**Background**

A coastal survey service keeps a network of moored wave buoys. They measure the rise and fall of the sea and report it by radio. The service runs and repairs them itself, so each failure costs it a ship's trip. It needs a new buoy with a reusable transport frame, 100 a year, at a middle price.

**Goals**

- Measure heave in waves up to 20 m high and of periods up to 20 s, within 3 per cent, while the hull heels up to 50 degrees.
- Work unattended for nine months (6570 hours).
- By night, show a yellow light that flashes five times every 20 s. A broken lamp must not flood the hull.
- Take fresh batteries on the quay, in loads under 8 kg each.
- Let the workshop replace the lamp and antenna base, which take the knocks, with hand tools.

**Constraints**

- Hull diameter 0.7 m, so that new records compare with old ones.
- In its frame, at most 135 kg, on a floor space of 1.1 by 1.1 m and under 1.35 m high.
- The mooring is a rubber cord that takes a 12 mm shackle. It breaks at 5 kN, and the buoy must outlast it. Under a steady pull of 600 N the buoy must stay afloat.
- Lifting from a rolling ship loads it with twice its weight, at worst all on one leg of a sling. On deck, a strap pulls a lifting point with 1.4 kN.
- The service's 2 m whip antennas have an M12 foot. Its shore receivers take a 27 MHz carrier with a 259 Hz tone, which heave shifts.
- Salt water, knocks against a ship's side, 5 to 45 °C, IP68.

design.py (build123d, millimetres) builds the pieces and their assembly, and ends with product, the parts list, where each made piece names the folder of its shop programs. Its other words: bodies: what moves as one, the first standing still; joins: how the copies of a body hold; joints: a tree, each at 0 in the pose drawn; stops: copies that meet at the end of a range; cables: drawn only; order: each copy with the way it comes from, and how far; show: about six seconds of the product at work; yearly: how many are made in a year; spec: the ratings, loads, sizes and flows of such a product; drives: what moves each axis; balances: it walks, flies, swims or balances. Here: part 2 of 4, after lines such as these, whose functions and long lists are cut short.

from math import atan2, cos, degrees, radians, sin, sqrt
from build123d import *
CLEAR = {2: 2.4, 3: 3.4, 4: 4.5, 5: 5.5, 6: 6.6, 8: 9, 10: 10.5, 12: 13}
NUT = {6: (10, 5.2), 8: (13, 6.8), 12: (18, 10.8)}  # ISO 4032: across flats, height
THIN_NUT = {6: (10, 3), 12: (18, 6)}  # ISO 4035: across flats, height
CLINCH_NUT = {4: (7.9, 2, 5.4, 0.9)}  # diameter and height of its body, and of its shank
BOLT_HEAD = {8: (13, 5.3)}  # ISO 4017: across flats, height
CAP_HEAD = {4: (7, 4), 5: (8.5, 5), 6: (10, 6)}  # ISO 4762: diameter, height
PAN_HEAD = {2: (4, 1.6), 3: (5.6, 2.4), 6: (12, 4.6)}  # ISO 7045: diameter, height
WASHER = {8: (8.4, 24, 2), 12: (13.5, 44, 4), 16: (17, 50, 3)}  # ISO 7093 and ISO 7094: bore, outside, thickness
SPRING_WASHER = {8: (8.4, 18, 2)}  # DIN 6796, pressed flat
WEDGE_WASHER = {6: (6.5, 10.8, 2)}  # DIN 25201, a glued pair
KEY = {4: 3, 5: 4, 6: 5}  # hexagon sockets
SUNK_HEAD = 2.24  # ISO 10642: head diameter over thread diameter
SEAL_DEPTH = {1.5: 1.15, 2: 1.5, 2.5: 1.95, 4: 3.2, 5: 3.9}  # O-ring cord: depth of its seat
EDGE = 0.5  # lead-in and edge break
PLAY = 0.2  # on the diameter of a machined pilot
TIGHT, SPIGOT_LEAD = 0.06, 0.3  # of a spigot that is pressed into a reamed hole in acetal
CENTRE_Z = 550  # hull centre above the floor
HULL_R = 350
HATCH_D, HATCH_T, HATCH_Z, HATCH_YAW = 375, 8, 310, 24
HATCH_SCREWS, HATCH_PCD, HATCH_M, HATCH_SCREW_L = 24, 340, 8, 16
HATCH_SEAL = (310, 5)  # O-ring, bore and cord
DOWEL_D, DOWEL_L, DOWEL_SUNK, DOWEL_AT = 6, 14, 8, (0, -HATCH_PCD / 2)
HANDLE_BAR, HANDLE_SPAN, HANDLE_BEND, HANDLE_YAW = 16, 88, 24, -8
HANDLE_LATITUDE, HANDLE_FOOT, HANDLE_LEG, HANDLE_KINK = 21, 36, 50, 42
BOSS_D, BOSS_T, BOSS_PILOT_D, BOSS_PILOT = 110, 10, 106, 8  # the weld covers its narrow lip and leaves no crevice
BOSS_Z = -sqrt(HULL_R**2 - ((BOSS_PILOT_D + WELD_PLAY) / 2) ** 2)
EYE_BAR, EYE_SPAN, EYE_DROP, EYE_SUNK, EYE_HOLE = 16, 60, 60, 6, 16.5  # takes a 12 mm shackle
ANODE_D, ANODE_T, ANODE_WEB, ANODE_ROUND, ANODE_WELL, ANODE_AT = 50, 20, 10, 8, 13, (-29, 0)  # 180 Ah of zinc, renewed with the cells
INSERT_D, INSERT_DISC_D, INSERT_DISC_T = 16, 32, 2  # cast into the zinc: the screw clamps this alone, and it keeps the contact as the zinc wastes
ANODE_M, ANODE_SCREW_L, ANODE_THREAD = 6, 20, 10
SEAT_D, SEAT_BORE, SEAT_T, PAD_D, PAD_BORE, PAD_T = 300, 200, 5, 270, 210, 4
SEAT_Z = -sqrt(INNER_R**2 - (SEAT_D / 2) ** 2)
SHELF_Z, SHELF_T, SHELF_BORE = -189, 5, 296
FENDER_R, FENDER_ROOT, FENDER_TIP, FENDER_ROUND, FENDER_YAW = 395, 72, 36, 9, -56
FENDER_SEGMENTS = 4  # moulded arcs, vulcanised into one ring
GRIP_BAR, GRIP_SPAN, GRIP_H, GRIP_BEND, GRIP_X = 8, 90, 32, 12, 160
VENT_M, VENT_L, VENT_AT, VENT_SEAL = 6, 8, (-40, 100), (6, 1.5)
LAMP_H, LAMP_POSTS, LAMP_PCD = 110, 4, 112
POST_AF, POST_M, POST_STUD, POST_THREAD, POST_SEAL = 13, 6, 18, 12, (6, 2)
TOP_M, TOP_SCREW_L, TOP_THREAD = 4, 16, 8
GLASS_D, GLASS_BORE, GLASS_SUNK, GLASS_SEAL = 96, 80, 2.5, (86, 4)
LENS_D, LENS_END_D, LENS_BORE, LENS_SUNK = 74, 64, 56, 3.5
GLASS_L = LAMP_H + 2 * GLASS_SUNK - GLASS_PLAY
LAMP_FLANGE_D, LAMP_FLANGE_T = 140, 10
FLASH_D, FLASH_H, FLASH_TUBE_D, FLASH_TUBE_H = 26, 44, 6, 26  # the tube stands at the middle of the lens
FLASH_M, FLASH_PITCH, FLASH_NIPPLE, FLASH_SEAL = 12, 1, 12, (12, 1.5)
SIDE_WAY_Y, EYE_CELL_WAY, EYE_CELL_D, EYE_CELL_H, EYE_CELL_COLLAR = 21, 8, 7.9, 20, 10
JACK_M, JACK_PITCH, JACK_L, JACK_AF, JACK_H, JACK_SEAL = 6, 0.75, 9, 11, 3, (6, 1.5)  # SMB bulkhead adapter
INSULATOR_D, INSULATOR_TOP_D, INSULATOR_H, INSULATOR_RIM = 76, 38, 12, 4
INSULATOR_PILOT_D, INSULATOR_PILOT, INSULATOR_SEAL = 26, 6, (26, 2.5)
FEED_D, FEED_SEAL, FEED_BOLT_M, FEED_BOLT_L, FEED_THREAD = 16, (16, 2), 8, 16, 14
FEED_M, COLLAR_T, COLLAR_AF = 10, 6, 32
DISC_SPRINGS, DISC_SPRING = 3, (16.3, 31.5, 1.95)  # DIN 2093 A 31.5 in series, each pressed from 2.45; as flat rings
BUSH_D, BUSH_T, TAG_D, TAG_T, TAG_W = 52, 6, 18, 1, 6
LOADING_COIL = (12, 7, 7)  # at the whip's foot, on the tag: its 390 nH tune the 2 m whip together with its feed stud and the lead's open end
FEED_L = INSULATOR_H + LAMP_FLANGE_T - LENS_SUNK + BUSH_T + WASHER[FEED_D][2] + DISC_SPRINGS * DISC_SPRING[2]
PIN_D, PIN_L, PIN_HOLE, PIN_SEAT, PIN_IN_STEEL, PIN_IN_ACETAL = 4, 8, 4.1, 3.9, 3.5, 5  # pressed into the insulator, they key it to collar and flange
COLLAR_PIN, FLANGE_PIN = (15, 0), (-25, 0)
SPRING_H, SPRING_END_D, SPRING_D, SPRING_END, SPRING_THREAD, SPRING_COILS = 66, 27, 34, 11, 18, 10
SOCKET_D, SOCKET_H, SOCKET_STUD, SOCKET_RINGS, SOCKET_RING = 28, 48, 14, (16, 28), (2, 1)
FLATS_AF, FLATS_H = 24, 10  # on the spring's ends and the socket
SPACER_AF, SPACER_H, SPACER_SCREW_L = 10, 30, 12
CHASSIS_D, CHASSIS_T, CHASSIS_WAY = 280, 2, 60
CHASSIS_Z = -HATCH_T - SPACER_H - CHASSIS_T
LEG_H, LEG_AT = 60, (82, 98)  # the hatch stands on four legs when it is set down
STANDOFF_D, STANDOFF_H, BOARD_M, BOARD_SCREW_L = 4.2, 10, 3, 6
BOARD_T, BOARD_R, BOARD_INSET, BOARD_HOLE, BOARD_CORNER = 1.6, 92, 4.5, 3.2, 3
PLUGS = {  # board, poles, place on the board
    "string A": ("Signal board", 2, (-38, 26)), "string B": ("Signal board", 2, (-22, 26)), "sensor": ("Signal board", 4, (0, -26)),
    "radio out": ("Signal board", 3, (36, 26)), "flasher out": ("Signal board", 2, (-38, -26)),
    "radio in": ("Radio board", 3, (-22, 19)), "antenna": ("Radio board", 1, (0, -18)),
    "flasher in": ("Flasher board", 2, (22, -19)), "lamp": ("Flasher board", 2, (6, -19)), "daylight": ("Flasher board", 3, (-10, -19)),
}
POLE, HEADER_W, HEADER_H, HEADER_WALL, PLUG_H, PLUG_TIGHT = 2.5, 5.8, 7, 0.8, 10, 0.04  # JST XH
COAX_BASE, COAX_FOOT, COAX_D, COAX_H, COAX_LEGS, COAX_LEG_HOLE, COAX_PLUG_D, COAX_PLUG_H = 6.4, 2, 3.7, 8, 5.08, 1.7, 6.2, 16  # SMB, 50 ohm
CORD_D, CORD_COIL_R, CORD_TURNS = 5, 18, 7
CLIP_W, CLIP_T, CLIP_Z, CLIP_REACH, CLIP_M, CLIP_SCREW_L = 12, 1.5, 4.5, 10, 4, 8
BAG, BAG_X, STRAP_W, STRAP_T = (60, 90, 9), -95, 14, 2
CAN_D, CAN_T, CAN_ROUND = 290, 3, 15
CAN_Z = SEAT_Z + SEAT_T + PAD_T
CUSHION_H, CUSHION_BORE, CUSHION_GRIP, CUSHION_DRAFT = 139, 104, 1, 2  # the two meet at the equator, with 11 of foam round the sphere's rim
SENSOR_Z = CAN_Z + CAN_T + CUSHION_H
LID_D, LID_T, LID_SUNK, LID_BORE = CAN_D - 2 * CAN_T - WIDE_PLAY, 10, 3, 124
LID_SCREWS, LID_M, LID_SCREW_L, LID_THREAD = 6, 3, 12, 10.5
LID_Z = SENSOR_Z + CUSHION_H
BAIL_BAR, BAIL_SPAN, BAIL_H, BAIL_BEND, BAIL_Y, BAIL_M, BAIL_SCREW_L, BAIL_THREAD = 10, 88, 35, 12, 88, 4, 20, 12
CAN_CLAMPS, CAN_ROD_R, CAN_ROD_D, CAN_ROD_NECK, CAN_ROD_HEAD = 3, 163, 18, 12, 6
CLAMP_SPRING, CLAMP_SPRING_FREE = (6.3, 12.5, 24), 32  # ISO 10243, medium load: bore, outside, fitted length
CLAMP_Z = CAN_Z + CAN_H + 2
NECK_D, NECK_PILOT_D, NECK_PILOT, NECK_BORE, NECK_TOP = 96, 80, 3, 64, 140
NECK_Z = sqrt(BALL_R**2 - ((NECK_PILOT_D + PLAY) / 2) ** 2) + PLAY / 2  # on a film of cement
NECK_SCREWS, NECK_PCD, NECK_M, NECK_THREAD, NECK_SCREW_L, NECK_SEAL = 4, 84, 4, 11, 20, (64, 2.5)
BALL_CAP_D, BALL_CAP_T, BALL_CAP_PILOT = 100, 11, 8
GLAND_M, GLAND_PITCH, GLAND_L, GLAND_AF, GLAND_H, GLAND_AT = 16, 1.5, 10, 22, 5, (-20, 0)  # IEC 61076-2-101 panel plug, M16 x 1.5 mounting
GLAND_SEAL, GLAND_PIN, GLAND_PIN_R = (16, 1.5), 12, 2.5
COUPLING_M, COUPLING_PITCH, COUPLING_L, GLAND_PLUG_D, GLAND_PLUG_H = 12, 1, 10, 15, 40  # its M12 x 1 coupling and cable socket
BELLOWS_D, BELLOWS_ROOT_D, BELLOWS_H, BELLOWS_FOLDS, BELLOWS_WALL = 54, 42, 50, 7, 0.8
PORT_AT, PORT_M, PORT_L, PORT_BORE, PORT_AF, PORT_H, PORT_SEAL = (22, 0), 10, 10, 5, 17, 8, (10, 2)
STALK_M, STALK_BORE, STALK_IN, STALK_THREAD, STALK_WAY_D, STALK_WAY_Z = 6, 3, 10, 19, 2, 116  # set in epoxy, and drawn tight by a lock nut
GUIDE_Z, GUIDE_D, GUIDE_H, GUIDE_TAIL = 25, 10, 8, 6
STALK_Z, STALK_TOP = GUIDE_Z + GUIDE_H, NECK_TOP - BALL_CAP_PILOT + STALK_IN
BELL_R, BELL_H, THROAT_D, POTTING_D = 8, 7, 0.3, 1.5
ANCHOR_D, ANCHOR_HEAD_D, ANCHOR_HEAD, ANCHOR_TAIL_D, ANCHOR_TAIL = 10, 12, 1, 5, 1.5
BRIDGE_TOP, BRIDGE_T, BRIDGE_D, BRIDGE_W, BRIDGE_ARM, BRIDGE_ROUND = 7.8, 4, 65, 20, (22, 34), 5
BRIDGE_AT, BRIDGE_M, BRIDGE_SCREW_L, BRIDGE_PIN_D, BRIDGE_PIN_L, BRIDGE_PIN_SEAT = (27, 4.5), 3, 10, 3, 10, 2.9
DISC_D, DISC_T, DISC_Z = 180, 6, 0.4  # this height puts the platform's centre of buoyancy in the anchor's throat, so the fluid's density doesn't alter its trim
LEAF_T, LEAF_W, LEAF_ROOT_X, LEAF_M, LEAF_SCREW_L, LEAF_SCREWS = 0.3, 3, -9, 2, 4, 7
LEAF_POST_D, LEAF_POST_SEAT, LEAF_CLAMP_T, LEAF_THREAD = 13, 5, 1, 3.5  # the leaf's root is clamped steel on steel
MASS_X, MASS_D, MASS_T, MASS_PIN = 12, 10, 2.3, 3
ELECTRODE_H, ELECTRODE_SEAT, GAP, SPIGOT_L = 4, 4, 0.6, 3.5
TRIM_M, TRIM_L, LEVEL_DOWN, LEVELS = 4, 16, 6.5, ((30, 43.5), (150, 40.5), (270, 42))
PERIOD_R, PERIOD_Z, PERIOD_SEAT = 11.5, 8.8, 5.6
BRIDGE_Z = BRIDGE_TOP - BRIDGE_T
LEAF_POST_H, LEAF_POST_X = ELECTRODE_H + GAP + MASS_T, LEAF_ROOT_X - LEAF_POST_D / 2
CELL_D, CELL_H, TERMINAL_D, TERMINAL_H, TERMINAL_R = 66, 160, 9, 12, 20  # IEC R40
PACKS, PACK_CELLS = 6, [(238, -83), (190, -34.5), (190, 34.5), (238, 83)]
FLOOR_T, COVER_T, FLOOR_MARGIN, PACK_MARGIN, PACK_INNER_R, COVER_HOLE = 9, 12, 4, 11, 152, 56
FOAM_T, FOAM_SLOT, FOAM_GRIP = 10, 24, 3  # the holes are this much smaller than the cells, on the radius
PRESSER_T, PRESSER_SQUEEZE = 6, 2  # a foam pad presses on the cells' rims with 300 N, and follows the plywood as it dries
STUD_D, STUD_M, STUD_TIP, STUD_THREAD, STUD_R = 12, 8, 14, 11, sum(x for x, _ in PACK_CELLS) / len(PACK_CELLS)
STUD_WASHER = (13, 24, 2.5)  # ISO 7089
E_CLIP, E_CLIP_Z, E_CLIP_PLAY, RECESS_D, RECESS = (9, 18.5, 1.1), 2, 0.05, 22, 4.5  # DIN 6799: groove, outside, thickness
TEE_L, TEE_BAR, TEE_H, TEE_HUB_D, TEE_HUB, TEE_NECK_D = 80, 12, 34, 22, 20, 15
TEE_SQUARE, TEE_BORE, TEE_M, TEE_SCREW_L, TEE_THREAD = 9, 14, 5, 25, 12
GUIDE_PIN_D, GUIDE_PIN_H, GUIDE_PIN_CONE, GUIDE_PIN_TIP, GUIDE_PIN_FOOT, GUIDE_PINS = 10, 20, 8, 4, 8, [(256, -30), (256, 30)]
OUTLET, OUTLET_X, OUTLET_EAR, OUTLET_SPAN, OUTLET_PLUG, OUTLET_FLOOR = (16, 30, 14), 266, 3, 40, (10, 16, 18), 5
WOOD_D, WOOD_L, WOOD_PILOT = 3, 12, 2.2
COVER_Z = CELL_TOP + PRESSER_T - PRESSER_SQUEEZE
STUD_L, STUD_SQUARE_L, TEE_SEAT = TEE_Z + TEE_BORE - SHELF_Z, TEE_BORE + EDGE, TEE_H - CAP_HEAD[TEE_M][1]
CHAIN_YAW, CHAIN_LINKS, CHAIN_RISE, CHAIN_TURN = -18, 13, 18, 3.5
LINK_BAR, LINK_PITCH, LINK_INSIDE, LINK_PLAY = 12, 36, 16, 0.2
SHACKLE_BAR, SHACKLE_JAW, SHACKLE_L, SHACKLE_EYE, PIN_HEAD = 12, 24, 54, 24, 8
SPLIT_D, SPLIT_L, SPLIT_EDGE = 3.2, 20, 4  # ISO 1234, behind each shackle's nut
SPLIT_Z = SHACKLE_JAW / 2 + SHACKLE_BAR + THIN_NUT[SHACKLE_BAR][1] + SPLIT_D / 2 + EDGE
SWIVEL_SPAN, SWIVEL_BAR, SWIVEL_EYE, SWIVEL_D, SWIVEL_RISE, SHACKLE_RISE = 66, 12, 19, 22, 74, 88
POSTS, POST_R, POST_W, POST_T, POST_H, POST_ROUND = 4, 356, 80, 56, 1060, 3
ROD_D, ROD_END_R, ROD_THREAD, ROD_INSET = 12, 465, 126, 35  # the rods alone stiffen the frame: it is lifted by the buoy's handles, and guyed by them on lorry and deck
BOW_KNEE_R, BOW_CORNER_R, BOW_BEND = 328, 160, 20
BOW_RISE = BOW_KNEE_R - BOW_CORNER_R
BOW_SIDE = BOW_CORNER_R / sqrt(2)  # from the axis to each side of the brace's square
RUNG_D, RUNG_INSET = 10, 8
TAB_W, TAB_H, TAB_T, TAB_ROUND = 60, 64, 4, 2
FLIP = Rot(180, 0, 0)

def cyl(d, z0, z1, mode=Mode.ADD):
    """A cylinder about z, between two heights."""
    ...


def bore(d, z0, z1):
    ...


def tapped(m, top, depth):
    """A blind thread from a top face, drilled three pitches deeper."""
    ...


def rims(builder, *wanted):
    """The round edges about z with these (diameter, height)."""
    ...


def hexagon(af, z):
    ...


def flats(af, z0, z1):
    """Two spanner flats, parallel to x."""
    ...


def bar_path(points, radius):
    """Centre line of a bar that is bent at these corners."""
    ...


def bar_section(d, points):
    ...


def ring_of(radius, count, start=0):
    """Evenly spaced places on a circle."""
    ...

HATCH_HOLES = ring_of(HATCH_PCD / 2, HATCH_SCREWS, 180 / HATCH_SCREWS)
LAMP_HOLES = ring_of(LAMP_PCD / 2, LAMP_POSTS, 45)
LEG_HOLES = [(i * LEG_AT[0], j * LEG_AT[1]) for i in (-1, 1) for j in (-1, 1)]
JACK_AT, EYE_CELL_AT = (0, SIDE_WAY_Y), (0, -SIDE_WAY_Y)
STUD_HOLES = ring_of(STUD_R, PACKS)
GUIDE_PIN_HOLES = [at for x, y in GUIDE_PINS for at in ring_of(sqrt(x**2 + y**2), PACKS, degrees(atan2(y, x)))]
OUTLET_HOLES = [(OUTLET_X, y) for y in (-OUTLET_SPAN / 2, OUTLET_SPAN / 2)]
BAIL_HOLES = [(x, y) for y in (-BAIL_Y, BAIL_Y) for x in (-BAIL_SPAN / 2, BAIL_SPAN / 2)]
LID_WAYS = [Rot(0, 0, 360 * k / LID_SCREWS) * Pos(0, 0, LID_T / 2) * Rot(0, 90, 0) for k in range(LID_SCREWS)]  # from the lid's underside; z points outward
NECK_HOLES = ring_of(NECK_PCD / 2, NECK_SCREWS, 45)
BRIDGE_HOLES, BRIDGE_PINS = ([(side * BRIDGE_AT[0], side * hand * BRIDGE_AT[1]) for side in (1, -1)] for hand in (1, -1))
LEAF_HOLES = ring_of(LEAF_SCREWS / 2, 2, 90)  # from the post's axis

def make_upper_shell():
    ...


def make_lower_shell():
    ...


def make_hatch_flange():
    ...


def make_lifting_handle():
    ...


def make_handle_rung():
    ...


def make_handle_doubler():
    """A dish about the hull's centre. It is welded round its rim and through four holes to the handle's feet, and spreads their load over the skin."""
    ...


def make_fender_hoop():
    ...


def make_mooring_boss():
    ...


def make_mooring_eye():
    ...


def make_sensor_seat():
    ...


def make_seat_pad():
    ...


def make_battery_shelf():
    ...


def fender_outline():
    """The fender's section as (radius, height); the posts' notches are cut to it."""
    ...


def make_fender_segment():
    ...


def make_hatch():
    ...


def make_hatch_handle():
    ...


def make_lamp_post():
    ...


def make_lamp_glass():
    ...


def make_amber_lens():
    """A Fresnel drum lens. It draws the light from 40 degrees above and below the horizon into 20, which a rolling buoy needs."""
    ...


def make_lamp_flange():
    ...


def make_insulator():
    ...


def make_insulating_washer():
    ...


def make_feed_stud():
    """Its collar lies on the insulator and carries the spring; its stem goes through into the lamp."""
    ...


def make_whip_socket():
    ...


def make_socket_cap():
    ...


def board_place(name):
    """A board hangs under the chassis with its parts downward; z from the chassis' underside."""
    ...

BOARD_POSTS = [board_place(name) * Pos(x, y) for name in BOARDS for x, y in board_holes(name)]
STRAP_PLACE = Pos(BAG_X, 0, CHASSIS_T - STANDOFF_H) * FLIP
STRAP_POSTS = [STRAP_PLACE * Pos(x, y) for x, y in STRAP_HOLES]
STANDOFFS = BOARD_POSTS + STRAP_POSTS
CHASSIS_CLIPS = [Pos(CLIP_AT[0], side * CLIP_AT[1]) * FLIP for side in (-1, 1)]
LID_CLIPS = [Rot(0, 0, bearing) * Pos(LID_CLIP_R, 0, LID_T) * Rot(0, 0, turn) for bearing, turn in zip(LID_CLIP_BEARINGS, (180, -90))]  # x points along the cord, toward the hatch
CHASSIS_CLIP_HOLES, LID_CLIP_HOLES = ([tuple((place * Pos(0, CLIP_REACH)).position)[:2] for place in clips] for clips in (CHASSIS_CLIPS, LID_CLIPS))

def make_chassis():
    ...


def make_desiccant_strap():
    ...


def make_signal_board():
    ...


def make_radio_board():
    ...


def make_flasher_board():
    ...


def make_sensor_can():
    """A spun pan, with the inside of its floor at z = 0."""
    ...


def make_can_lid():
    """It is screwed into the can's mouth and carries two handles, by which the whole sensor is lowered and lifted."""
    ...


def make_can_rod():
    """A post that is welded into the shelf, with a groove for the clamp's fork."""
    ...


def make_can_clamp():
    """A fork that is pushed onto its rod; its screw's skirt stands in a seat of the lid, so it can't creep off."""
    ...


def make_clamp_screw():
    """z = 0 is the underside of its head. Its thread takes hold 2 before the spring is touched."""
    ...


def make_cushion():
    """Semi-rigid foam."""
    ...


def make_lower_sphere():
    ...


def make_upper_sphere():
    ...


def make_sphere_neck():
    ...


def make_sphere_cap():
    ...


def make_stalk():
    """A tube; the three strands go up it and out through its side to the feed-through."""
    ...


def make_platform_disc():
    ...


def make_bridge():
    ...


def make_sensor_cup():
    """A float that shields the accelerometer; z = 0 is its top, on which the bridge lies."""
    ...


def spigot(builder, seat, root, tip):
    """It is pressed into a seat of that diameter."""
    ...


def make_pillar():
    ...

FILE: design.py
def leaf_pad():
    with BuildSketch() as s, Locations((LEAF_POST_X, 0)):
        Circle(LEAF_POST_D / 2)
        with Locations(*LEAF_HOLES):
            Circle(CLEAR[LEAF_M] / 2, mode=Mode.SUBTRACT)
    return s.sketch


def make_sensing_leaf():
    with BuildPart() as p:
        with BuildSketch():
            add(leaf_pad())
            with Locations((LEAF_POST_X, 0)):
                Rectangle(MASS_X - LEAF_POST_X, LEAF_W, align=(Align.MIN, Align.CENTER))
            with Locations((MASS_X, 0)):
                Circle(MASS_D / 2)
                Circle((MASS_PIN + PLAY / 2) / 2, mode=Mode.SUBTRACT)
        extrude(amount=LEAF_T)
    return p.part


def make_leaf_clamp():
    with BuildPart() as p:
        extrude(leaf_pad(), LEAF_CLAMP_T)
    return p.part


def make_proof_mass():
    with BuildPart() as p:
        cyl(MASS_D, 0, MASS_T)
        cyl(MASS_PIN, -LEAF_T, 0)
    return p.part


def make_electrode():
    with BuildPart() as p:
        cyl(MASS_D, 0, ELECTRODE_H)
        spigot(p, ELECTRODE_SEAT, 0, -SPIGOT_L)
    return p.part


# ================================================================ battery packs (x from the hull's axis)
def pack_outline(margin):
    with BuildSketch() as s:
        Polygon(*PACK_CELLS[::-1], align=None)
        offset(amount=CELL_D / 2 + margin)
        Circle(PACK_INNER_R, mode=Mode.SUBTRACT)
        with Locations((STUD_R, 0)):
            Circle(CLEAR[STUD_D] / 2, mode=Mode.SUBTRACT)
    return s.sketch


def make_battery_floor():
    """It lies with the recess for the bolt's clip downward."""
    with BuildPart() as p:
        extrude(pack_outline(FLOOR_MARGIN), FLOOR_T)
        with Locations((STUD_R, 0)):
            bore(RECESS_D, FLOOR_T - RECESS, FLOOR_T)
        with Locations(*GUIDE_PINS):
            bore(GUIDE_PIN_D + 2 * EDGE, 0, FLOOR_T)
    return p.part


def make_battery_packing():
    with BuildPart() as p:
        with BuildSketch():
            add(pack_outline(PACK_MARGIN))
            with Locations(*PACK_CELLS):
                Circle(CELL_D / 2 - FOAM_GRIP, mode=Mode.SUBTRACT)
            with Locations(*GUIDE_PINS):
                Circle(GUIDE_PIN_D / 2 + FOAM_GRIP, mode=Mode.SUBTRACT)
            for a, b in [*zip(PACK_CELLS, PACK_CELLS[1:]), *[(cell, (STUD_R, 0)) for cell in PACK_CELLS[1:-1]]]:
                SlotCenterPoint(((a[0] + b[0]) / 2, (a[1] + b[1]) / 2), b, FOAM_SLOT, mode=Mode.SUBTRACT)
        extrude(amount=FOAM_T)
    return p.part


def make_battery_pad():
    with BuildPart() as p:
        extrude(pack_outline(PACK_MARGIN), PRESSER_T)
        with Locations(*PACK_CELLS):
            bore(COVER_HOLE, 0, PRESSER_T)
    return p.part


def make_battery_cover():
    with BuildPart() as p:
        extrude(pack_outline(PACK_MARGIN), COVER_T)
        with Locations(*PACK_CELLS):
            bore(COVER_HOLE, 0, COVER_T)
        with Locations(*OUTLET_HOLES):
            bore(WOOD_PILOT, 0, COVER_T)
    return p.part


def make_pack_bolt():
    """z = 0 is the shoulder."""
    groove = (E_CLIP_Z, E_CLIP_Z + E_CLIP[2] + E_CLIP_PLAY)
    with BuildPart() as p:
        cyl(STUD_M, -STUD_TIP, 0)
        cyl(STUD_D, 0, groove[0])
        cyl(E_CLIP[0], *groove)
        cyl(STUD_D, groove[1], STUD_L)
        chamfer(rims(p, (STUD_M, -STUD_TIP), (STUD_D, STUD_L)), 2 * EDGE)
        with PolarLocations(0, 2, 0, 180):
            flats(TEE_SQUARE, STUD_L - STUD_SQUARE_L, STUD_L)
        tapped(TEE_M, STUD_L, TEE_THREAD)
    return p.part


def make_pack_pin():
    """Two of them lead each pack to its place before the bolt reaches the shelf, and keep it from turning."""
    with BuildPart() as p:
        cyl(GUIDE_PIN_FOOT, -SHELF_T, 0)
        cyl(GUIDE_PIN_D, 0, GUIDE_PIN_H - GUIDE_PIN_CONE)
        with Locations((0, 0, GUIDE_PIN_H - GUIDE_PIN_CONE / 2)):
            Cone(GUIDE_PIN_D / 2, GUIDE_PIN_TIP / 2, GUIDE_PIN_CONE)
        chamfer(rims(p, (GUIDE_PIN_FOOT, -SHELF_T)), EDGE)
    return p.part


# ================================================================ transport frame
ROD_HEIGHTS = (ROD_INSET, POST_H - ROD_INSET)


def make_frame_post():
    with BuildPart() as p:
        with BuildSketch():
            RectangleRounded(POST_W, POST_T, POST_ROUND, align=(Align.MIN, Align.CENTER))
        extrude(amount=POST_H)
        extrude(fender_outline().moved(Pos(-POST_R, 0, CENTRE_Z)), POST_T, both=True, mode=Mode.SUBTRACT)
        with BuildSketch(Plane.YZ):
            with Locations(*[(0, z) for z in ROD_HEIGHTS]):
                Circle(CLEAR[ROD_D] / 2)
        extrude(amount=POST_W, mode=Mode.SUBTRACT)
    return p.part


BOW_CORNERS = [(ROD_END_R, 0, 0), (BOW_KNEE_R, 0, 0), (BOW_CORNER_R, 0, BOW_RISE), (0, -BOW_CORNER_R, BOW_RISE), (0, -BOW_KNEE_R, 0), (0, -ROD_END_R, 0)]
RUNG_L = 2 * BOW_SIDE - ROD_D
HALF_TIE_L = ROD_END_R - ROD_D / 2


def make_brace_bow():
    with BuildPart() as p:
        sweep(bar_section(ROD_D, BOW_CORNERS), bar_path(BOW_CORNERS, BOW_BEND))
    return p.part


def make_brace_rung():
    with BuildPart() as p:
        cyl(RUNG_D, -RUNG_L / 2, RUNG_L / 2)
    return p.part


def make_brace_tab():
    with BuildPart() as p:
        with BuildSketch():
            RectangleRounded(TAB_W, TAB_H, TAB_ROUND)
        extrude(amount=TAB_T)
    return p.part


def make_tie_rod():
    with BuildPart() as p:
        cyl(ROD_D, -ROD_END_R, ROD_END_R)
    return p.part


def make_half_tie():
    with BuildPart() as p:
        cyl(ROD_D, 0, HALF_TIE_L)
    return p.part


# ================================================================ bought parts
def make_sunk_screw(m, length):
    head = (SUNK_HEAD - 1) * m / 2
    with BuildPart() as p:
        cyl(m, -length, 0)
        with Locations((0, 0, -head / 2)):
            Cone(m / 2, SUNK_HEAD * m / 2, head)
        extrude(hexagon(5 * m / 8, 0), -0.6 * head, mode=Mode.SUBTRACT)
    return p.part


def make_wood_screw(d, length):
    with BuildPart() as p:
        cyl(d, -length + d, 0)
        with Locations((0, 0, -d / 4)):
            Cone(d / 2, d, d / 2)
        with Locations((0, 0, -length + d / 2)):
            Cone(d / 10, d / 2, d)
    return p.part


def make_cap_screw(m, length):
    d, h = CAP_HEAD[m]
    with BuildPart() as p:
        cyl(m, -length, 0)
        cyl(d, 0, h)
        extrude(hexagon(KEY[m], h), -0.55 * h, mode=Mode.SUBTRACT)
    return p.part


def make_pan_screw(m, length):
    d, h = PAN_HEAD[m]
    with BuildPart() as p:
        cyl(m, -length, 0)
        cyl(d, 0, h)
        fillet(rims(p, (d, h)), h / 2)
        with Locations((0, 0, h)), PolarLocations(0, 2, 0, 180):
            Box(d / 2, m / 5, h, mode=Mode.SUBTRACT)
    return p.part


def make_grub_screw(m, length):
    with BuildPart() as p:
        cyl(m, -length, 0)
        chamfer(rims(p, (m, -length)), EDGE)
        extrude(hexagon(m / 2, 0), -0.4 * length, mode=Mode.SUBTRACT)
    return p.part


def make_bolt(m, length):
    af, h = BOLT_HEAD[m]
    with BuildPart() as p:
        extrude(hexagon(af, 0), h)
        cyl(m, -length, 0)
    return p.part


def make_nut(m, af, h):
    with BuildPart() as p:
        extrude(hexagon(af, 0), h)
        bore(m, 0, h)
    return p.part


def make_clinch_nut(m):
    d, h, shank_d, shank = CLINCH_NUT[m]
    with BuildPart() as p:
        cyl(d, 0, h)
        cyl(shank_d, -shank, 0)
        bore(m, -shank, h)
    return p.part


def make_sleeve(inside, outside, h):
    """A washer, an insert, a clinch stand-off, or the room that a coil spring takes."""
    with BuildPart() as p:
        cyl(outside, 0, h)
        bore(inside, 0, h)
    return p.part


def make_pin(d, z0, z1):
    with BuildPart() as p:
        cyl(d, z0, z1)
        chamfer(rims(p, (d, z0), (d, z1)), EDGE)
    return p.part


def make_e_clip():
    """It is open toward +x."""
    groove, outside, thickness = E_CLIP
    with BuildPart() as p:
        with BuildSketch():
            Circle(outside / 2)
            Circle(groove / 2, mode=Mode.SUBTRACT)
            Rectangle(outside, 0.85 * groove, align=(Align.MIN, Align.CENTER), mode=Mode.SUBTRACT)
        extrude(amount=thickness)
    return p.part


def make_split_pin():
    """It hangs along z from its eye, with its legs spread."""
    wire = SPLIT_D / 2 - PLAY
    with BuildPart() as p:
        cyl(2 * wire, -SHACKLE_BAR - wire, 0)
        with Locations((0, 0, 1.5 * wire)):
            Torus(1.5 * wire, wire / 2, rotation=(90, 0, 0))
        with Locations(*[Pos(0, 0, -SHACKLE_BAR - wire / 2) * Rot(0, spread, 0) for spread in (-45, 45)]):
            cyl(wire, SHACKLE_BAR - SPLIT_L, 0)
    return p.part


def make_o_ring(inside, cord):
    with BuildPart() as p:
        Torus((inside + cord) / 2, cord / 2)
    return p.part


def make_anode_insert():
    with BuildPart() as p:
        cyl(INSERT_D, 0, ANODE_WEB)
        cyl(INSERT_DISC_D, (ANODE_WEB - INSERT_DISC_T) / 2, (ANODE_WEB + INSERT_DISC_T) / 2)
        bore(CLEAR[ANODE_M], 0, ANODE_WEB)
    return p.part


def make_anode():
    with BuildPart() as p:
        cyl(ANODE_D, 0, ANODE_T)
        fillet(rims(p, (ANODE_D, ANODE_T)), ANODE_ROUND)
        bore(ANODE_WELL, 0, ANODE_T)
        add(make_anode_insert(), mode=Mode.SUBTRACT)
    return p.part


def make_cell():
    with BuildPart() as p:
        cyl(CELL_D, 0, CELL_H)
        with Locations((0, 0), (TERMINAL_R, 0)):  # plus in the middle, minus at the rim
            cyl(TERMINAL_D, CELL_H, CELL_H + TERMINAL_H)
    return p.part


def make_pack_handle():
    with BuildPart() as p:
        cyl(TEE_HUB_D, 0, TEE_HUB)
        cyl(TEE_NECK_D, TEE_HUB, TEE_H + EDGE)
        with Locations((0, 0, TEE_H - TEE_BAR / 2)):
            Cylinder(TEE_BAR / 2, TEE_L, rotation=(90, 0, 0))
        fillet(p.edges().group_by(Axis.Y)[0] + p.edges().group_by(Axis.Y)[-1], TEE_BAR / 3)
        Box(TEE_SQUARE + PLAY / 2, TEE_SQUARE + PLAY / 2, 2 * TEE_BORE, mode=Mode.SUBTRACT)
        bore(CLEAR[TEE_M], 0, TEE_H)
        bore(CAP_HEAD[TEE_M][0] + 1, TEE_SEAT, TEE_H + EDGE)
    return p.part


def make_pack_plug(tight=PLUG_TIGHT):
    width, length, height = OUTLET_PLUG
    with BuildPart() as p:
        with BuildSketch():
            Rectangle(width + tight, length + tight)
            Rectangle(width / 2 + 1, 2, align=(Align.MIN, Align.CENTER))  # key
        extrude(amount=height)
    return p.part


def make_pack_socket():
    with BuildPart() as p:
        with BuildSketch():
            SlotCenterToCenter(OUTLET_SPAN, 4 * WOOD_D, rotation=90)
        extrude(amount=OUTLET_EAR)
        Box(*OUTLET, align=(Align.CENTER, Align.CENTER, Align.MIN))
        with Locations((0, 0, OUTLET_FLOOR)):
            add(make_pack_plug(tight=0), mode=Mode.SUBTRACT)
        with Locations(*[(0, y, OUTLET_EAR) for _, y in OUTLET_HOLES]):
            bore(CLEAR[WOOD_D], -OUTLET_EAR, 0)
            Cone(0, WOOD_D, WOOD_D, align=(Align.CENTER, Align.CENTER, Align.MAX), mode=Mode.SUBTRACT)
    return p.part


def make_can_handle():
    corners = [(0, side * BAIL_SPAN / 2, z) for side, z in ((-1, 0), (-1, BAIL_H - BAIL_BAR / 2), (1, BAIL_H - BAIL_BAR / 2), (1, 0))]
    with BuildPart() as p:
        sweep(bar_section(BAIL_BAR, corners), bar_path(corners, BAIL_BEND))
        with Locations(corners[0], corners[-1]):
            bore(BAIL_M, 0, BAIL_THREAD)
    return p.part


def bell():
    """The section of a trumpet's hollow, from its throat at z = 0 upward."""
    with BuildSketch(Plane.XZ) as s:
        Rectangle(BELL_R, BELL_H, align=Align.MIN)
        with Locations((THROAT_D / 2 + BELL_R, 0)):
            Circle(BELL_R, mode=Mode.SUBTRACT)
    return s.sketch


def make_wire_guide():
    """z = 0 is its throat; the strands are potted in its tail."""
    shoulder = BELL_H - GUIDE_H
    with BuildPart() as p:
        cyl(GUIDE_D, shoulder, BELL_H)
        cyl(STALK_BORE - PLAY / 2, shoulder - GUIDE_TAIL, shoulder)
        revolve(bell(), Axis.Z, mode=Mode.SUBTRACT)
        bore(THROAT_D, shoulder, 0)
        bore(POTTING_D, shoulder - GUIDE_TAIL, shoulder)
    return p.part


def make_wire_anchor():
    """z = 0 is its throat; the strands are potted under it, and pull its head against the bridge."""
    with BuildPart() as p:
        cyl(ANCHOR_D + TIGHT, BRIDGE_Z, BELL_H)
        cyl(ANCHOR_HEAD_D, BRIDGE_Z - ANCHOR_HEAD, BRIDGE_Z)
        cyl(ANCHOR_TAIL_D, -ANCHOR_TAIL, BRIDGE_Z)
        chamfer(rims(p, (ANCHOR_D + TIGHT, BELL_H)), SPIGOT_LEAD)
        revolve(bell(), Axis.Z, mode=Mode.SUBTRACT)
        bore(THROAT_D, -EDGE, 0)
        bore(POTTING_D, -ANCHOR_TAIL, -EDGE)
    return p.part


def make_bellows():
    """At the middle of its stroke."""
    folds = [((BELLOWS_D if k % 2 else BELLOWS_ROOT_D) / 2, PORT_H + BELLOWS_H * k / (2 * BELLOWS_FOLDS)) for k in range(2 * BELLOWS_FOLDS + 1)]
    inside = [(r - 2 * BELLOWS_WALL, min(max(z, PORT_H + BELLOWS_WALL), PORT_H + BELLOWS_H - BELLOWS_WALL)) for r, z in folds]
    with BuildPart() as p:
        with BuildSketch(Plane.XZ):
            Polygon((0, folds[0][1]), *folds, (0, folds[-1][1]), align=None)
            Polygon((0, inside[0][1]), *inside, (0, inside[-1][1]), align=None, mode=Mode.SUBTRACT)
        revolve(axis=Axis.Z)
        extrude(hexagon(PORT_AF, 0), PORT_H)
        cyl(PORT_M, -PORT_L, 0)
        bore(PORT_BORE, -PORT_L, PORT_H + 2 * BELLOWS_WALL)
    return p.part


def make_flash_lamp():
    with BuildPart() as p:
        cyl(FLASH_M, -FLASH_NIPPLE, 0)
        cyl(FLASH_D, 0, FLASH_H)
        hoop = [(-8, 0, FLASH_H), (-8, 0, FLASH_H + FLASH_TUBE_H), (8, 0, FLASH_H + FLASH_TUBE_H), (8, 0, FLASH_H)]
        sweep(bar_section(FLASH_TUBE_D, hoop), bar_path(hoop, 7))
    return p.part


def make_light_sensor():
    with BuildPart() as p:
        cyl(EYE_CELL_D, LENS_SUNK - HATCH_T, 0)
        cyl(EYE_CELL_COLLAR, 0, EYE_CELL_H)
        fillet(rims(p, (EYE_CELL_COLLAR, EYE_CELL_H)), 3)
    return p.part


def make_coax_bulkhead():
    """Its hexagon lies on the floor of the lens's seat, which is z = 0."""
    with BuildPart() as p:
        extrude(hexagon(JACK_AF, 0), JACK_H)
        cyl(JACK_M, -JACK_L, 0)
        cyl(COAX_D, -JACK_L - COAX_H + COAX_FOOT, JACK_H + COAX_H - COAX_FOOT)
    return p.part


def make_cable_clip():
    """The cord lies along x; the screw draws the band's two ends together."""
    with BuildPart() as p:
        with BuildSketch():
            Rectangle(CLIP_W, CLIP_REACH, align=(Align.CENTER, Align.MIN))
            with Locations((0, CLIP_REACH)):
                Circle(CLIP_W / 2)
                Circle(CLEAR[CLIP_M] / 2, mode=Mode.SUBTRACT)
        extrude(amount=CLIP_T)
        with BuildSketch(Plane.YZ), Locations((0, CLIP_Z)):
            Circle(CLIP_Z)
            Circle(CORD_D / 2, mode=Mode.SUBTRACT)
        extrude(amount=CLIP_W / 2, both=True)
    return p.part


def make_loading_coil():
    """It lies along x, under z = 0, with the slug's mouth at one end."""
    with BuildPart() as p:
        Box(*LOADING_COIL, align=(Align.CENTER, Align.CENTER, Align.MAX))
        with Locations(Pos(LOADING_COIL[0] / 2, 0, -LOADING_COIL[2] / 2) * Rot(0, 90, 0)):
            bore(LOADING_COIL[1] / 2, -2 * EDGE, 0)
    return p.part


def make_antenna_tag():
    with BuildPart() as p:
        with BuildSketch():
            Circle(TAG_D / 2)
            Rectangle(TAG_W, SIDE_WAY_Y + TAG_W / 2, align=(Align.CENTER, Align.MIN))
            Circle(WASHER[FEED_BOLT_M][0] / 2, mode=Mode.SUBTRACT)
        extrude(amount=TAG_T)
    return p.part

def make_antenna_spring():
    """A close-wound barrel spring between two ends, which are tapped blind."""
    coil = (SPRING_H - 2 * SPRING_END) / SPRING_COILS
    with BuildPart() as p:
        with BuildSketch(Plane.XZ):
            Rectangle(SPRING_END_D / 2, SPRING_H, align=Align.MIN)
            for k in range(SPRING_COILS):
                r = SPRING_END_D / 2 + (SPRING_D - SPRING_END_D) / 2 * sin(radians(180 * (k + 0.5) / SPRING_COILS))
                with Locations((r, SPRING_END + (k + 0.5) * coil)):
                    SlotOverall(2 * coil, 1.05 * coil, align=(Align.MAX, Align.CENTER))
        revolve(axis=Axis.Z)
        flats(FLATS_AF, 0, FLATS_H)
        flats(FLATS_AF, SPRING_H - FLATS_H, SPRING_H)
        bore(FEED_M, 0, SPRING_THREAD)
        bore(FEED_M, SPRING_H - SPRING_THREAD, SPRING_H)
    return p.part


def make_header(poles):
    with BuildPart() as p:
        Box((poles + 1) * POLE, HEADER_W, HEADER_H, align=(Align.CENTER, Align.CENTER, Align.MIN))
        with Locations((0, 0, 2)):
            add(make_plug(poles, tight=0), mode=Mode.SUBTRACT)
    return p.part


def make_plug(poles, tight=PLUG_TIGHT):
    with BuildPart() as p:
        with BuildSketch():
            Rectangle((poles + 1) * POLE - 2 * HEADER_WALL + tight, HEADER_W - 2 * HEADER_WALL + tight)
            Rectangle(1, HEADER_W / 2, align=(Align.CENTER, Align.MIN))  # key
        extrude(amount=PLUG_H - 2)
    return p.part


def make_coax_socket():
    with BuildPart() as p:
        Box(COAX_BASE, COAX_BASE, COAX_FOOT, align=(Align.CENTER, Align.CENTER, Align.MIN))
        cyl(COAX_D, 0, COAX_H)
    return p.part


def make_coax_plug():
    with BuildPart() as p:
        cyl(COAX_PLUG_D, COAX_FOOT, COAX_PLUG_H)
        bore(COAX_D - PLUG_TIGHT, COAX_FOOT, COAX_H)
    return p.part


GLAND_PINS = ring_of(GLAND_PIN_R, 3)


def make_feed_through():
    with BuildPart() as p:
        extrude(hexagon(GLAND_AF, 0), GLAND_H)
        cyl(GLAND_M, -GLAND_L, 0)
        cyl(COUPLING_M, GLAND_H, GLAND_H + COUPLING_L)
        with Locations(*GLAND_PINS):
            cyl(1.5, -GLAND_L - GLAND_PIN, -GLAND_L)
    return p.part


def make_sensor_plug():
    with BuildPart() as p:
        cyl(GLAND_PLUG_D, 0, GLAND_PLUG_H)
        chamfer(rims(p, (GLAND_PLUG_D, GLAND_PLUG_H)), 4)
        bore(COUPLING_M, 0, COUPLING_L)
    return p.part


def make_desiccant():
    with BuildPart() as p:
        Box(*BAG, align=(Align.CENTER, Align.CENTER, Align.MAX))
        fillet(p.edges(), 4)
    return p.part


def make_chain_link():
    """Lies in the XZ plane, along x."""
    with BuildLine(Plane.XZ) as path:
        half, r = (LINK_PITCH - LINK_INSIDE) / 2, (LINK_INSIDE + LINK_BAR) / 2
        Line((-half, r), (half, r))
        ThreePointArc((half, r), (half + r, 0), (half, -r))
        Line((half, -r), (-half, -r))
        ThreePointArc((-half, -r), (-half - r, 0), (-half, r))
    with BuildPart() as p:
        sweep(bar_section(LINK_BAR, [(-half, 0, r), (half, 0, r)]), path.wire())
    return p.part


SHACKLE_LEG = (SHACKLE_JAW + SHACKLE_BAR) / 2


def make_shackle():
    """The pin lies along z through the origin; the crown points to -x."""
    r = SHACKLE_LEG
    with BuildPart() as p:
        with BuildLine(Plane.XZ) as path:
            Line((0, r), (r - SHACKLE_L, r))
            ThreePointArc((r - SHACKLE_L, r), (-SHACKLE_L, 0), (r - SHACKLE_L, -r))
            Line((r - SHACKLE_L, -r), (0, -r))
        sweep(bar_section(SHACKLE_BAR - EDGE, [(0, 0, r), (-1, 0, r)]), path.wire())
        with Locations((0, 0, r), (0, 0, -r)):
            Cylinder(SHACKLE_EYE / 2, SHACKLE_BAR)
        bore(SHACKLE_BAR, 0, 2 * r)
        bore(SHACKLE_BAR + 2 * PLAY, -2 * r, 0)
    return p.part


def make_shackle_pin():
    out = SHACKLE_LEG + SHACKLE_BAR / 2
    with BuildPart() as p:
        extrude(hexagon(1.5 * SHACKLE_BAR, -out), -PIN_HEAD)
        cyl(SHACKLE_BAR, -out, SPLIT_Z + SPLIT_EDGE)
        with Locations(Pos(0, 0, SPLIT_Z) * Rot(90, 0, 0)):
            bore(SPLIT_D, -SHACKLE_BAR, SHACKLE_BAR)
    return p.part


def make_swivel_half():
    """One eye with its barrel, along z from the swivel's middle."""
    centre = SWIVEL_SPAN / 2 - (SWIVEL_EYE - LINK_BAR) / 2 + LINK_PLAY
    with BuildPart() as p:
        with Locations((0, 0, centre)):
            Torus((SWIVEL_EYE + SWIVEL_BAR) / 2, SWIVEL_BAR / 2, rotation=(90, 0, 0))
        cyl(SWIVEL_D, 0, centre - (SWIVEL_EYE + SWIVEL_BAR) / 2)
    return p.part


# ================================================================ places
HULL = Pos(0, 0, CENTRE_Z)
HATCH = HULL * Rot(0, 0, HATCH_YAW) * Pos(0, 0, HATCH_Z)
LAMP_TOP = HATCH * Pos(0, 0, LAMP_H + LAMP_FLANGE_T)
LAMP_FLOOR = HATCH * Pos(0, 0, -LENS_SUNK)
UNDER_BUSH = HATCH * Pos(0, 0, LAMP_H + LENS_SUNK - BUSH_T)
COLLAR = LAMP_TOP * Pos(0, 0, INSULATOR_H)
STUD_END = COLLAR * Pos(0, 0, -FEED_L)
TAG = STUD_END * Pos(0, 0, -WASHER[FEED_BOLT_M][2] - TAG_T)
JACK_PLACES = [LAMP_FLOOR * Pos(*JACK_AT, JACK_H - COAX_FOOT), LAMP_FLOOR * Pos(*JACK_AT, COAX_FOOT - JACK_L) * FLIP]  # of the plugs above and below
BOSS = HULL * Rot(0, 0, CHAIN_YAW) * Pos(0, 0, BOSS_Z)
ANODE = BOSS * Pos(*ANODE_AT, -BOSS_T) * FLIP
LID = HULL * Pos(0, 0, LID_Z)
CHASSIS = HATCH * Pos(0, 0, CHASSIS_Z)
SENSOR = HULL * Pos(0, 0, SENSOR_Z)
BRIDGE = SENSOR * Pos(0, 0, BRIDGE_Z)
BALL_CAP_TOP = SENSOR * Pos(0, 0, NECK_TOP + BALL_CAP_T)
BRACE = Pos(0, 0, ROD_HEIGHTS[1])
QUARTERS = [Rot(0, 0, 360 * k / POSTS) for k in range(POSTS)]
ROD_ENDS = [Pos(0, 0, z) * turn * Rot(0, 90, 0) for z in ROD_HEIGHTS for turn in QUARTERS]  # z points outward along each rod
FENDER_PLACES = [HULL * Rot(0, 0, FENDER_YAW + 360 * (k + 0.5) / FENDER_SEGMENTS) for k in range(FENDER_SEGMENTS)]
PACK_TURNS = [HULL * Rot(0, 0, 360 * k / PACKS) for k in range(PACKS)]
OUTLET_PLACES = [turn * Pos(OUTLET_X, 0, COVER_Z + COVER_T) for turn in PACK_TURNS]
CLAMP_PLACES = [HULL * Rot(0, 0, 180 / PACKS + 360 * k / CAN_CLAMPS) * Pos(CAN_ROD_R, 0, CLAMP_Z) for k in range(CAN_CLAMPS)]
HANDLE_WAYS = [HULL * Rot(0, 0, HANDLE_YAW + a) * Rot(0, -HANDLE_LATITUDE, 0) for a in (0, 180)]  # x points outward
HANDLE_PLACES = [place * Pos(sqrt((HULL_R + HANDLE_BAR / 2) ** 2 - (HANDLE_SPAN / 2) ** 2), 0, 0) for place in HANDLE_WAYS]
CELL_FACING = [60, -45, -90, -135]  # each minus terminal points to the cell before it, the first to the socket
CELL_PLACES = [turn * Pos(x, y, SHELF_Z + FLOOR_T) * Rot(0, 0, a) for turn in PACK_TURNS for (x, y), a in zip(PACK_CELLS, CELL_FACING)]
CLIP_PLACES = [*[CHASSIS * place for place in CHASSIS_CLIPS], *[LID * place for place in LID_CLIPS]]
PLUG_PLACES = {name: CHASSIS * board_place(board) * Pos(x, y, BOARD_T) for name, (board, _, (x, y)) in PLUGS.items()}


def plugs_of(poles):
    return [name for name in PLUGS if PLUGS[name][1] == poles]


def in_seat(seal):
    """From a face down to the middle of the O-ring that lies in it."""
    return Pos(0, 0, -SEAL_DEPTH[seal[1]] / 2)


def chain_places():
    """Lower shackle, links, swivel and upper shackle, each turned a little further up round the hull."""
    at = BOSS * Pos(0, 0, -BOSS_T - EYE_DROP) * Rot(0, -CHAIN_RISE, 0)
    lower = at * Pos(SHACKLE_L - (EYE_BAR + SHACKLE_BAR) / 2, 0, 0)
    at, links = lower * Pos(-LINK_BAR - LINK_PLAY, 0, 0), []
    for k in range(CHAIN_LINKS):
        span = LINK_PITCH - LINK_BAR - 2 * LINK_PLAY if k % 2 else LINK_PITCH + LINK_BAR
        at *= Rot(0, -CHAIN_TURN if k else 0, 0)
        links.append(at * Pos(span / 2, 0, 0) * Rot(0 if k % 2 else 90, 0, 0))
        at *= Pos(span, 0, 0)
    at *= Rot(0, CHAIN_RISE + (CHAIN_LINKS - 1) * CHAIN_TURN - SWIVEL_RISE, 0)
    swivel = at * Pos(SWIVEL_SPAN / 2, 0, 0) * Rot(0, 90, 0)
    upper = at * Pos(SWIVEL_SPAN, 0, 0) * Rot(0, 180 + SWIVEL_RISE - SHACKLE_RISE, 0) * Rot(90, 0, 0)
    return [lower, upper], links, swivel


SHACKLE_PLACES, LINK_PLACES, SWIVEL = chain_places()

if __name__ == "__main__":
    fender, handle, grip, lamp_post = make_fender_segment(), make_lifting_handle(), make_hatch_handle(), make_lamp_post()
    cushion, clamp, clamp_screw, clamp_spring = make_cushion(), make_can_clamp(), make_clamp_screw(), make_sleeve(*CLAMP_SPRING)
    floor, packing, cover, cell = make_battery_floor(), make_battery_packing(), make_battery_cover(), make_cell()
    post, bow, rung, tab, half_tie = make_frame_post(), make_brace_bow(), make_brace_rung(), make_brace_tab(), make_half_tie()
    link, shackle, shackle_pin, swivel_half = make_chain_link(), make_shackle(), make_shackle_pin(), make_swivel_half()
    hatch_screw, lamp_screw = make_sunk_screw(HATCH_M, HATCH_SCREW_L), make_sunk_screw(TOP_M, TOP_SCREW_L)
    chassis_screw, neck_screw, clip_screw = make_cap_screw(POST_M, SPACER_SCREW_L), make_cap_screw(NECK_M, NECK_SCREW_L), make_cap_screw(CLIP_M, CLIP_SCREW_L)
    small_screw, bridge_screw, leaf_screw = make_pan_screw(BOARD_M, BOARD_SCREW_L), make_sunk_screw(BRIDGE_M, BRIDGE_SCREW_L), make_pan_screw(LEAF_M, LEAF_SCREW_L)
    trim_screw, period_insert, bridge_pin = make_grub_screw(TRIM_M, TRIM_L), make_sleeve(TRIM_M, PERIOD_SEAT + TIGHT, BRIDGE_T), make_pin(BRIDGE_PIN_D, 0, BRIDGE_PIN_L)
    electrode, pillar, handle_rung = make_electrode(), make_pillar(), make_handle_rung()
    can_rod, can_handle, lid_screw, bail_screw = make_can_rod(), make_can_handle(), make_sunk_screw(LID_M, LID_SCREW_L), make_sunk_screw(BAIL_M, BAIL_SCREW_L)
    pad, pack_bolt, pack_pin, pack_handle, e_clip = make_battery_pad(), make_pack_bolt(), make_pack_pin(), make_pack_handle(), make_e_clip()
    pack_socket, pack_plug, wood_screw, tee_screw = make_pack_socket(), make_pack_plug(), make_wood_screw(WOOD_D, WOOD_L), make_cap_screw(TEE_M, TEE_SCREW_L)
    frame_nut, plain_nut, shackle_nut = make_nut(ROD_D, *NUT[ROD_D]), make_nut(STUD_M, *NUT[STUD_M]), make_nut(SHACKLE_BAR, *THIN_NUT[SHACKLE_BAR])
    clip_nut, spacer, leg = make_clinch_nut(CLIP_M), make_nut(POST_M, SPACER_AF, SPACER_H), make_nut(POST_M, SPACER_AF, LEG_H)
    frame_washer, pack_washer, disc_spring = make_sleeve(*WASHER[ROD_D]), make_sleeve(*STUD_WASHER), make_sleeve(*DISC_SPRING)
    standoff, clip, key_pin, split_pin = make_sleeve(BOARD_M, STANDOFF_D, STANDOFF_H), make_cable_clip(), make_pin(PIN_D, 0, PIN_L), make_split_pin()
    post_seal, glass_seal, doubler = make_o_ring(*POST_SEAL), make_o_ring(*GLASS_SEAL), make_handle_doubler()
    header_2, header_3, plug_2, plug_3, coax_plug = make_header(2), make_header(3), make_plug(2), make_plug(3), make_coax_plug()
    rebate = SEAL_DEPTH[GLASS_SEAL[1]] / 2 - GLASS_SUNK
    assembly = Compound(children=[
        HULL * FLIP * make_upper_shell(),  # Upper shell-1
        HULL * make_lower_shell(),  # Lower shell-1
        HATCH * Pos(0, 0, -HATCH_T) * make_hatch_flange(),  # Hatch flange-1
        *[place * handle for place in HANDLE_PLACES],  # Lifting handle
        *[place * Pos(HULL_R + HANDLE_BAR / 2, 0, 0) * Rot(90, 0, 0) * handle_rung for place in HANDLE_WAYS],  # Handle rung
        *[place * Rot(0, -90, 0) * doubler for place in HANDLE_WAYS],  # Handle doubler
        HULL * make_fender_hoop(),  # Fender hoop-1
        BOSS * make_mooring_boss(),  # Mooring boss-1
        BOSS * Pos(0, 0, -BOSS_T) * make_mooring_eye(),  # Mooring eye-1
        ANODE * make_anode(),  # Anode-1
        ANODE * make_anode_insert(),  # Anode insert-1
        ANODE * Pos(0, 0, ANODE_WEB) * make_sleeve(*WEDGE_WASHER[ANODE_M]),  # Anode washer-1
        ANODE * Pos(0, 0, ANODE_WEB + WEDGE_WASHER[ANODE_M][2]) * make_cap_screw(ANODE_M, ANODE_SCREW_L),  # Anode screw-1
        HULL * Pos(0, 0, SEAT_Z) * make_sensor_seat(),  # Sensor seat-1
        HULL * Pos(0, 0, SEAT_Z + SEAT_T) * make_seat_pad(),  # Seat pad-1
        HULL * Pos(0, 0, SHELF_Z - SHELF_T) * make_battery_shelf(),  # Battery shelf-1
        *[HULL * Pos(x, y, SHELF_Z - SHELF_T - NUT[STUD_M][1]) * plain_nut for x, y in STUD_HOLES],  # Weld nut
        *[HULL * Pos(x, y, SHELF_Z) * pack_pin for x, y in GUIDE_PIN_HOLES],  # Pack pin
        *[place * fender for place in FENDER_PLACES],  # Fender segment
        HATCH * Pos(*DOWEL_AT, -HATCH_T - DOWEL_SUNK) * make_pin(DOWEL_D, 0, DOWEL_L),  # Dowel-1
        HATCH * Pos(0, 0, -HATCH_T) * in_seat(HATCH_SEAL) * make_o_ring(*HATCH_SEAL),  # Hatch seal-1
        HATCH * make_hatch(),  # Hatch-1
        *[HATCH * Pos(x, y) * hatch_screw for x, y in HATCH_HOLES],  # Hatch screw
        *[HATCH * Pos(x, 0) * grip for x in (GRIP_X, -GRIP_X)],  # Hatch handle
        HATCH * Pos(*VENT_AT) * in_seat(VENT_SEAL) * make_o_ring(*VENT_SEAL),  # Vent seal-1
        HATCH * Pos(*VENT_AT) * make_pan_screw(VENT_M, VENT_L),  # Vent screw-1
        *[HATCH * Pos(x, y) * in_seat(POST_SEAL) * post_seal for x, y in LAMP_HOLES],  # Post seal
        *[HATCH * Pos(x, y) * lamp_post for x, y in LAMP_HOLES],  # Lamp post
        *[HATCH * Pos(x, y, -HATCH_T - SPACER_H) * spacer for x, y in LAMP_HOLES],  # Spacer
        LAMP_FLOOR * in_seat(FLASH_SEAL) * make_o_ring(*FLASH_SEAL),  # Flash seal-1
        LAMP_FLOOR * make_flash_lamp(),  # Flash lamp-1
        HATCH * Pos(0, 0, -HATCH_T) * FLIP * make_nut(FLASH_M, *THIN_NUT[FLASH_M]),  # Flash nut-1
        LAMP_FLOOR * Pos(EYE_CELL_AT) * make_light_sensor(),  # Light sensor-1
        LAMP_FLOOR * Pos(JACK_AT) * in_seat(JACK_SEAL) * make_o_ring(*JACK_SEAL),  # Bulkhead seal-1
        LAMP_FLOOR * Pos(JACK_AT) * make_coax_bulkhead(),  # Coax bulkhead-1
        HATCH * Pos(*JACK_AT, -HATCH_T) * FLIP * make_nut(JACK_M, *THIN_NUT[JACK_M]),  # Bulkhead nut-1
        LAMP_FLOOR * make_amber_lens(),  # Amber lens-1
        HATCH * Pos(0, 0, (LAMP_H - GLASS_L) / 2) * make_lamp_glass(),  # Lamp glass-1
        *[HATCH * Pos(0, 0, z) * glass_seal for z in (rebate, LAMP_H - rebate)],  # Glass seal
        HATCH * Pos(0, 0, LAMP_H) * make_lamp_flange(),  # Lamp flange-1
        *[LAMP_TOP * Pos(x, y) * lamp_screw for x, y in LAMP_HOLES],  # Lamp screw
        LAMP_TOP * in_seat(INSULATOR_SEAL) * make_o_ring(*INSULATOR_SEAL),  # Insulator seal-1
        LAMP_TOP * make_insulator(),  # Insulator-1
        *[place * key_pin for place in (LAMP_TOP * Pos(*FLANGE_PIN, PIN_IN_ACETAL - PIN_L), COLLAR * Pos(*COLLAR_PIN, -PIN_IN_ACETAL))],  # Key pin
        COLLAR * in_seat(FEED_SEAL) * make_o_ring(*FEED_SEAL),  # Feed seal-1
        COLLAR * make_feed_stud(),  # Feed stud-1
        UNDER_BUSH * make_insulating_washer(),  # Insulating washer-1
        UNDER_BUSH * FLIP * make_sleeve(*WASHER[FEED_D]),  # Pressure ring-1
        *[STUD_END * Pos(0, 0, k * DISC_SPRING[2]) * disc_spring for k in range(DISC_SPRINGS)[::-1]],  # Disc spring
        STUD_END * FLIP * make_sleeve(*WASHER[FEED_BOLT_M]),  # End washer-1
        TAG * make_antenna_tag(),  # Antenna tag-1
        TAG * Pos(JACK_AT) * make_loading_coil(),  # Loading coil-1
        TAG * FLIP * make_sleeve(*SPRING_WASHER[FEED_BOLT_M]),  # Feed washer-1
        TAG * Pos(0, 0, -SPRING_WASHER[FEED_BOLT_M][2]) * FLIP * make_bolt(FEED_BOLT_M, FEED_BOLT_L),  # Feed bolt-1
        COLLAR * Pos(0, 0, COLLAR_T) * make_antenna_spring(),  # Antenna spring-1
        COLLAR * Pos(0, 0, COLLAR_T + SPRING_H) * make_whip_socket(),  # Whip socket-1
        COLLAR * Pos(0, 0, COLLAR_T + SPRING_H + SOCKET_H) * make_socket_cap(),  # Socket cap-1
        CHASSIS * make_chassis(),  # Chassis-1
        *[CHASSIS * Pos(x, y) * FLIP * chassis_screw for x, y in LAMP_HOLES],  # Chassis screw
        *[CHASSIS * Pos(x, y, -LEG_H) * leg for x, y in LEG_HOLES],  # Chassis leg
        *[CHASSIS * Pos(x, y, CHASSIS_T) * chassis_screw for x, y in LEG_HOLES],  # Leg screw
        *[CHASSIS * place * Pos(0, 0, -STANDOFF_H) * standoff for place in STANDOFFS],  # Standoff
        CHASSIS * board_place("Signal board") * make_signal_board(),  # Signal board-1
        CHASSIS * board_place("Radio board") * make_radio_board(),  # Radio board-1
        CHASSIS * board_place("Flasher board") * make_flasher_board(),  # Flasher board-1
        *[CHASSIS * place * Pos(0, 0, BOARD_T) * small_screw for place in BOARD_POSTS],  # Board screw
        *[PLUG_PLACES[name] * header_2 for name in plugs_of(2)],  # Two pole socket
        *[PLUG_PLACES[name] * Pos(0, 0, 2) * plug_2 for name in plugs_of(2)],  # Two pole plug
        *[PLUG_PLACES[name] * header_3 for name in plugs_of(3)],  # Three pole socket
        *[PLUG_PLACES[name] * Pos(0, 0, 2) * plug_3 for name in plugs_of(3)],  # Three pole plug
        PLUG_PLACES["sensor"] * make_header(4),  # Four pole socket-1
        PLUG_PLACES["sensor"] * Pos(0, 0, 2) * make_plug(4),  # Four pole plug-1
        PLUG_PLACES["antenna"] * make_coax_socket(),  # Coax socket-1
        *[place * coax_plug for place in (PLUG_PLACES["antenna"], *JACK_PLACES)],  # Coax plug
        *[place * clip for place in CLIP_PLACES],  # Cable clip
        *[place * Pos(0, CLIP_REACH, CLIP_T) * clip_screw for place in CLIP_PLACES],  # Clip screw
        *[CHASSIS * Pos(x, y, CHASSIS_T) * clip_nut for x, y in CHASSIS_CLIP_HOLES],  # Clip nut
        CHASSIS * Pos(BAG_X, 0) * make_desiccant(),  # Desiccant-1
        CHASSIS * STRAP_PLACE * make_desiccant_strap(),  # Desiccant strap-1
        *[CHASSIS * place * Pos(0, 0, STRAP_T) * small_screw for place in STRAP_POSTS],  # Strap screw
        HULL * Pos(0, 0, CAN_Z + CAN_T) * make_sensor_can(),  # Sensor can-1
        LID * make_can_lid(),  # Can lid-1
        *[LID * place * Pos(0, 0, CAN_D / 2) * lid_screw for place in LID_WAYS],  # Lid screw
        *[LID * Pos(0, y, LID_T) * Rot(0, 0, 90) * can_handle for y in (-BAIL_Y, BAIL_Y)],  # Can handle
        *[LID * Pos(x, y) * FLIP * bail_screw for x, y in BAIL_HOLES],  # Can handle screw
        *[SENSOR * turn * Pos(0, 0, -CUSHION_H) * cushion for turn in (Pos(), FLIP)],  # Cushion
        SENSOR * FLIP * make_lower_sphere(),  # Lower sphere-1
        SENSOR * make_upper_sphere(),  # Upper sphere-1
        SENSOR * Pos(0, 0, NECK_Z) * make_sphere_neck(),  # Sphere neck-1
        SENSOR * Pos(0, 0, NECK_TOP) * in_seat(NECK_SEAL) * make_o_ring(*NECK_SEAL),  # Neck seal-1
        SENSOR * Pos(0, 0, NECK_TOP) * make_sphere_cap(),  # Sphere cap-1
        *[BALL_CAP_TOP * Pos(x, y) * neck_screw for x, y in NECK_HOLES],  # Neck screw
        BALL_CAP_TOP * Pos(GLAND_AT) * in_seat(GLAND_SEAL) * make_o_ring(*GLAND_SEAL),  # Feed through seal-1
        BALL_CAP_TOP * Pos(GLAND_AT) * make_feed_through(),  # Feed through-1
        BALL_CAP_TOP * Pos(*GLAND_AT, GLAND_H) * make_sensor_plug(),  # Sensor plug-1
        BALL_CAP_TOP * Pos(PORT_AT) * in_seat(PORT_SEAL) * make_o_ring(*PORT_SEAL),  # Bellows seal-1
        BALL_CAP_TOP * Pos(PORT_AT) * make_bellows(),  # Bellows-1
        SENSOR * Pos(0, 0, STALK_Z) * make_stalk(),  # Stalk-1
        SENSOR * Pos(0, 0, NECK_TOP - BALL_CAP_PILOT) * FLIP * make_nut(STALK_M, *NUT[STALK_M]),  # Stalk nut-1
        SENSOR * Pos(0, 0, GUIDE_Z + BELL_H) * FLIP * make_wire_guide(),  # Wire guide-1
        BRIDGE * make_bridge(),  # Bridge-1
        SENSOR * make_wire_anchor(),  # Wire anchor-1
        SENSOR * Pos(0, 0, DISC_Z) * make_platform_disc(),  # Platform disc-1
        BRIDGE * make_sensor_cup(),  # Sensor cup-1
        *[BRIDGE * Pos(x, y, BRIDGE_T) * bridge_screw for x, y in BRIDGE_HOLES],  # Bridge screw
        *[BRIDGE * Pos(x, y, BRIDGE_T - BRIDGE_PIN_L) * bridge_pin for x, y in BRIDGE_PINS],  # Bridge pin
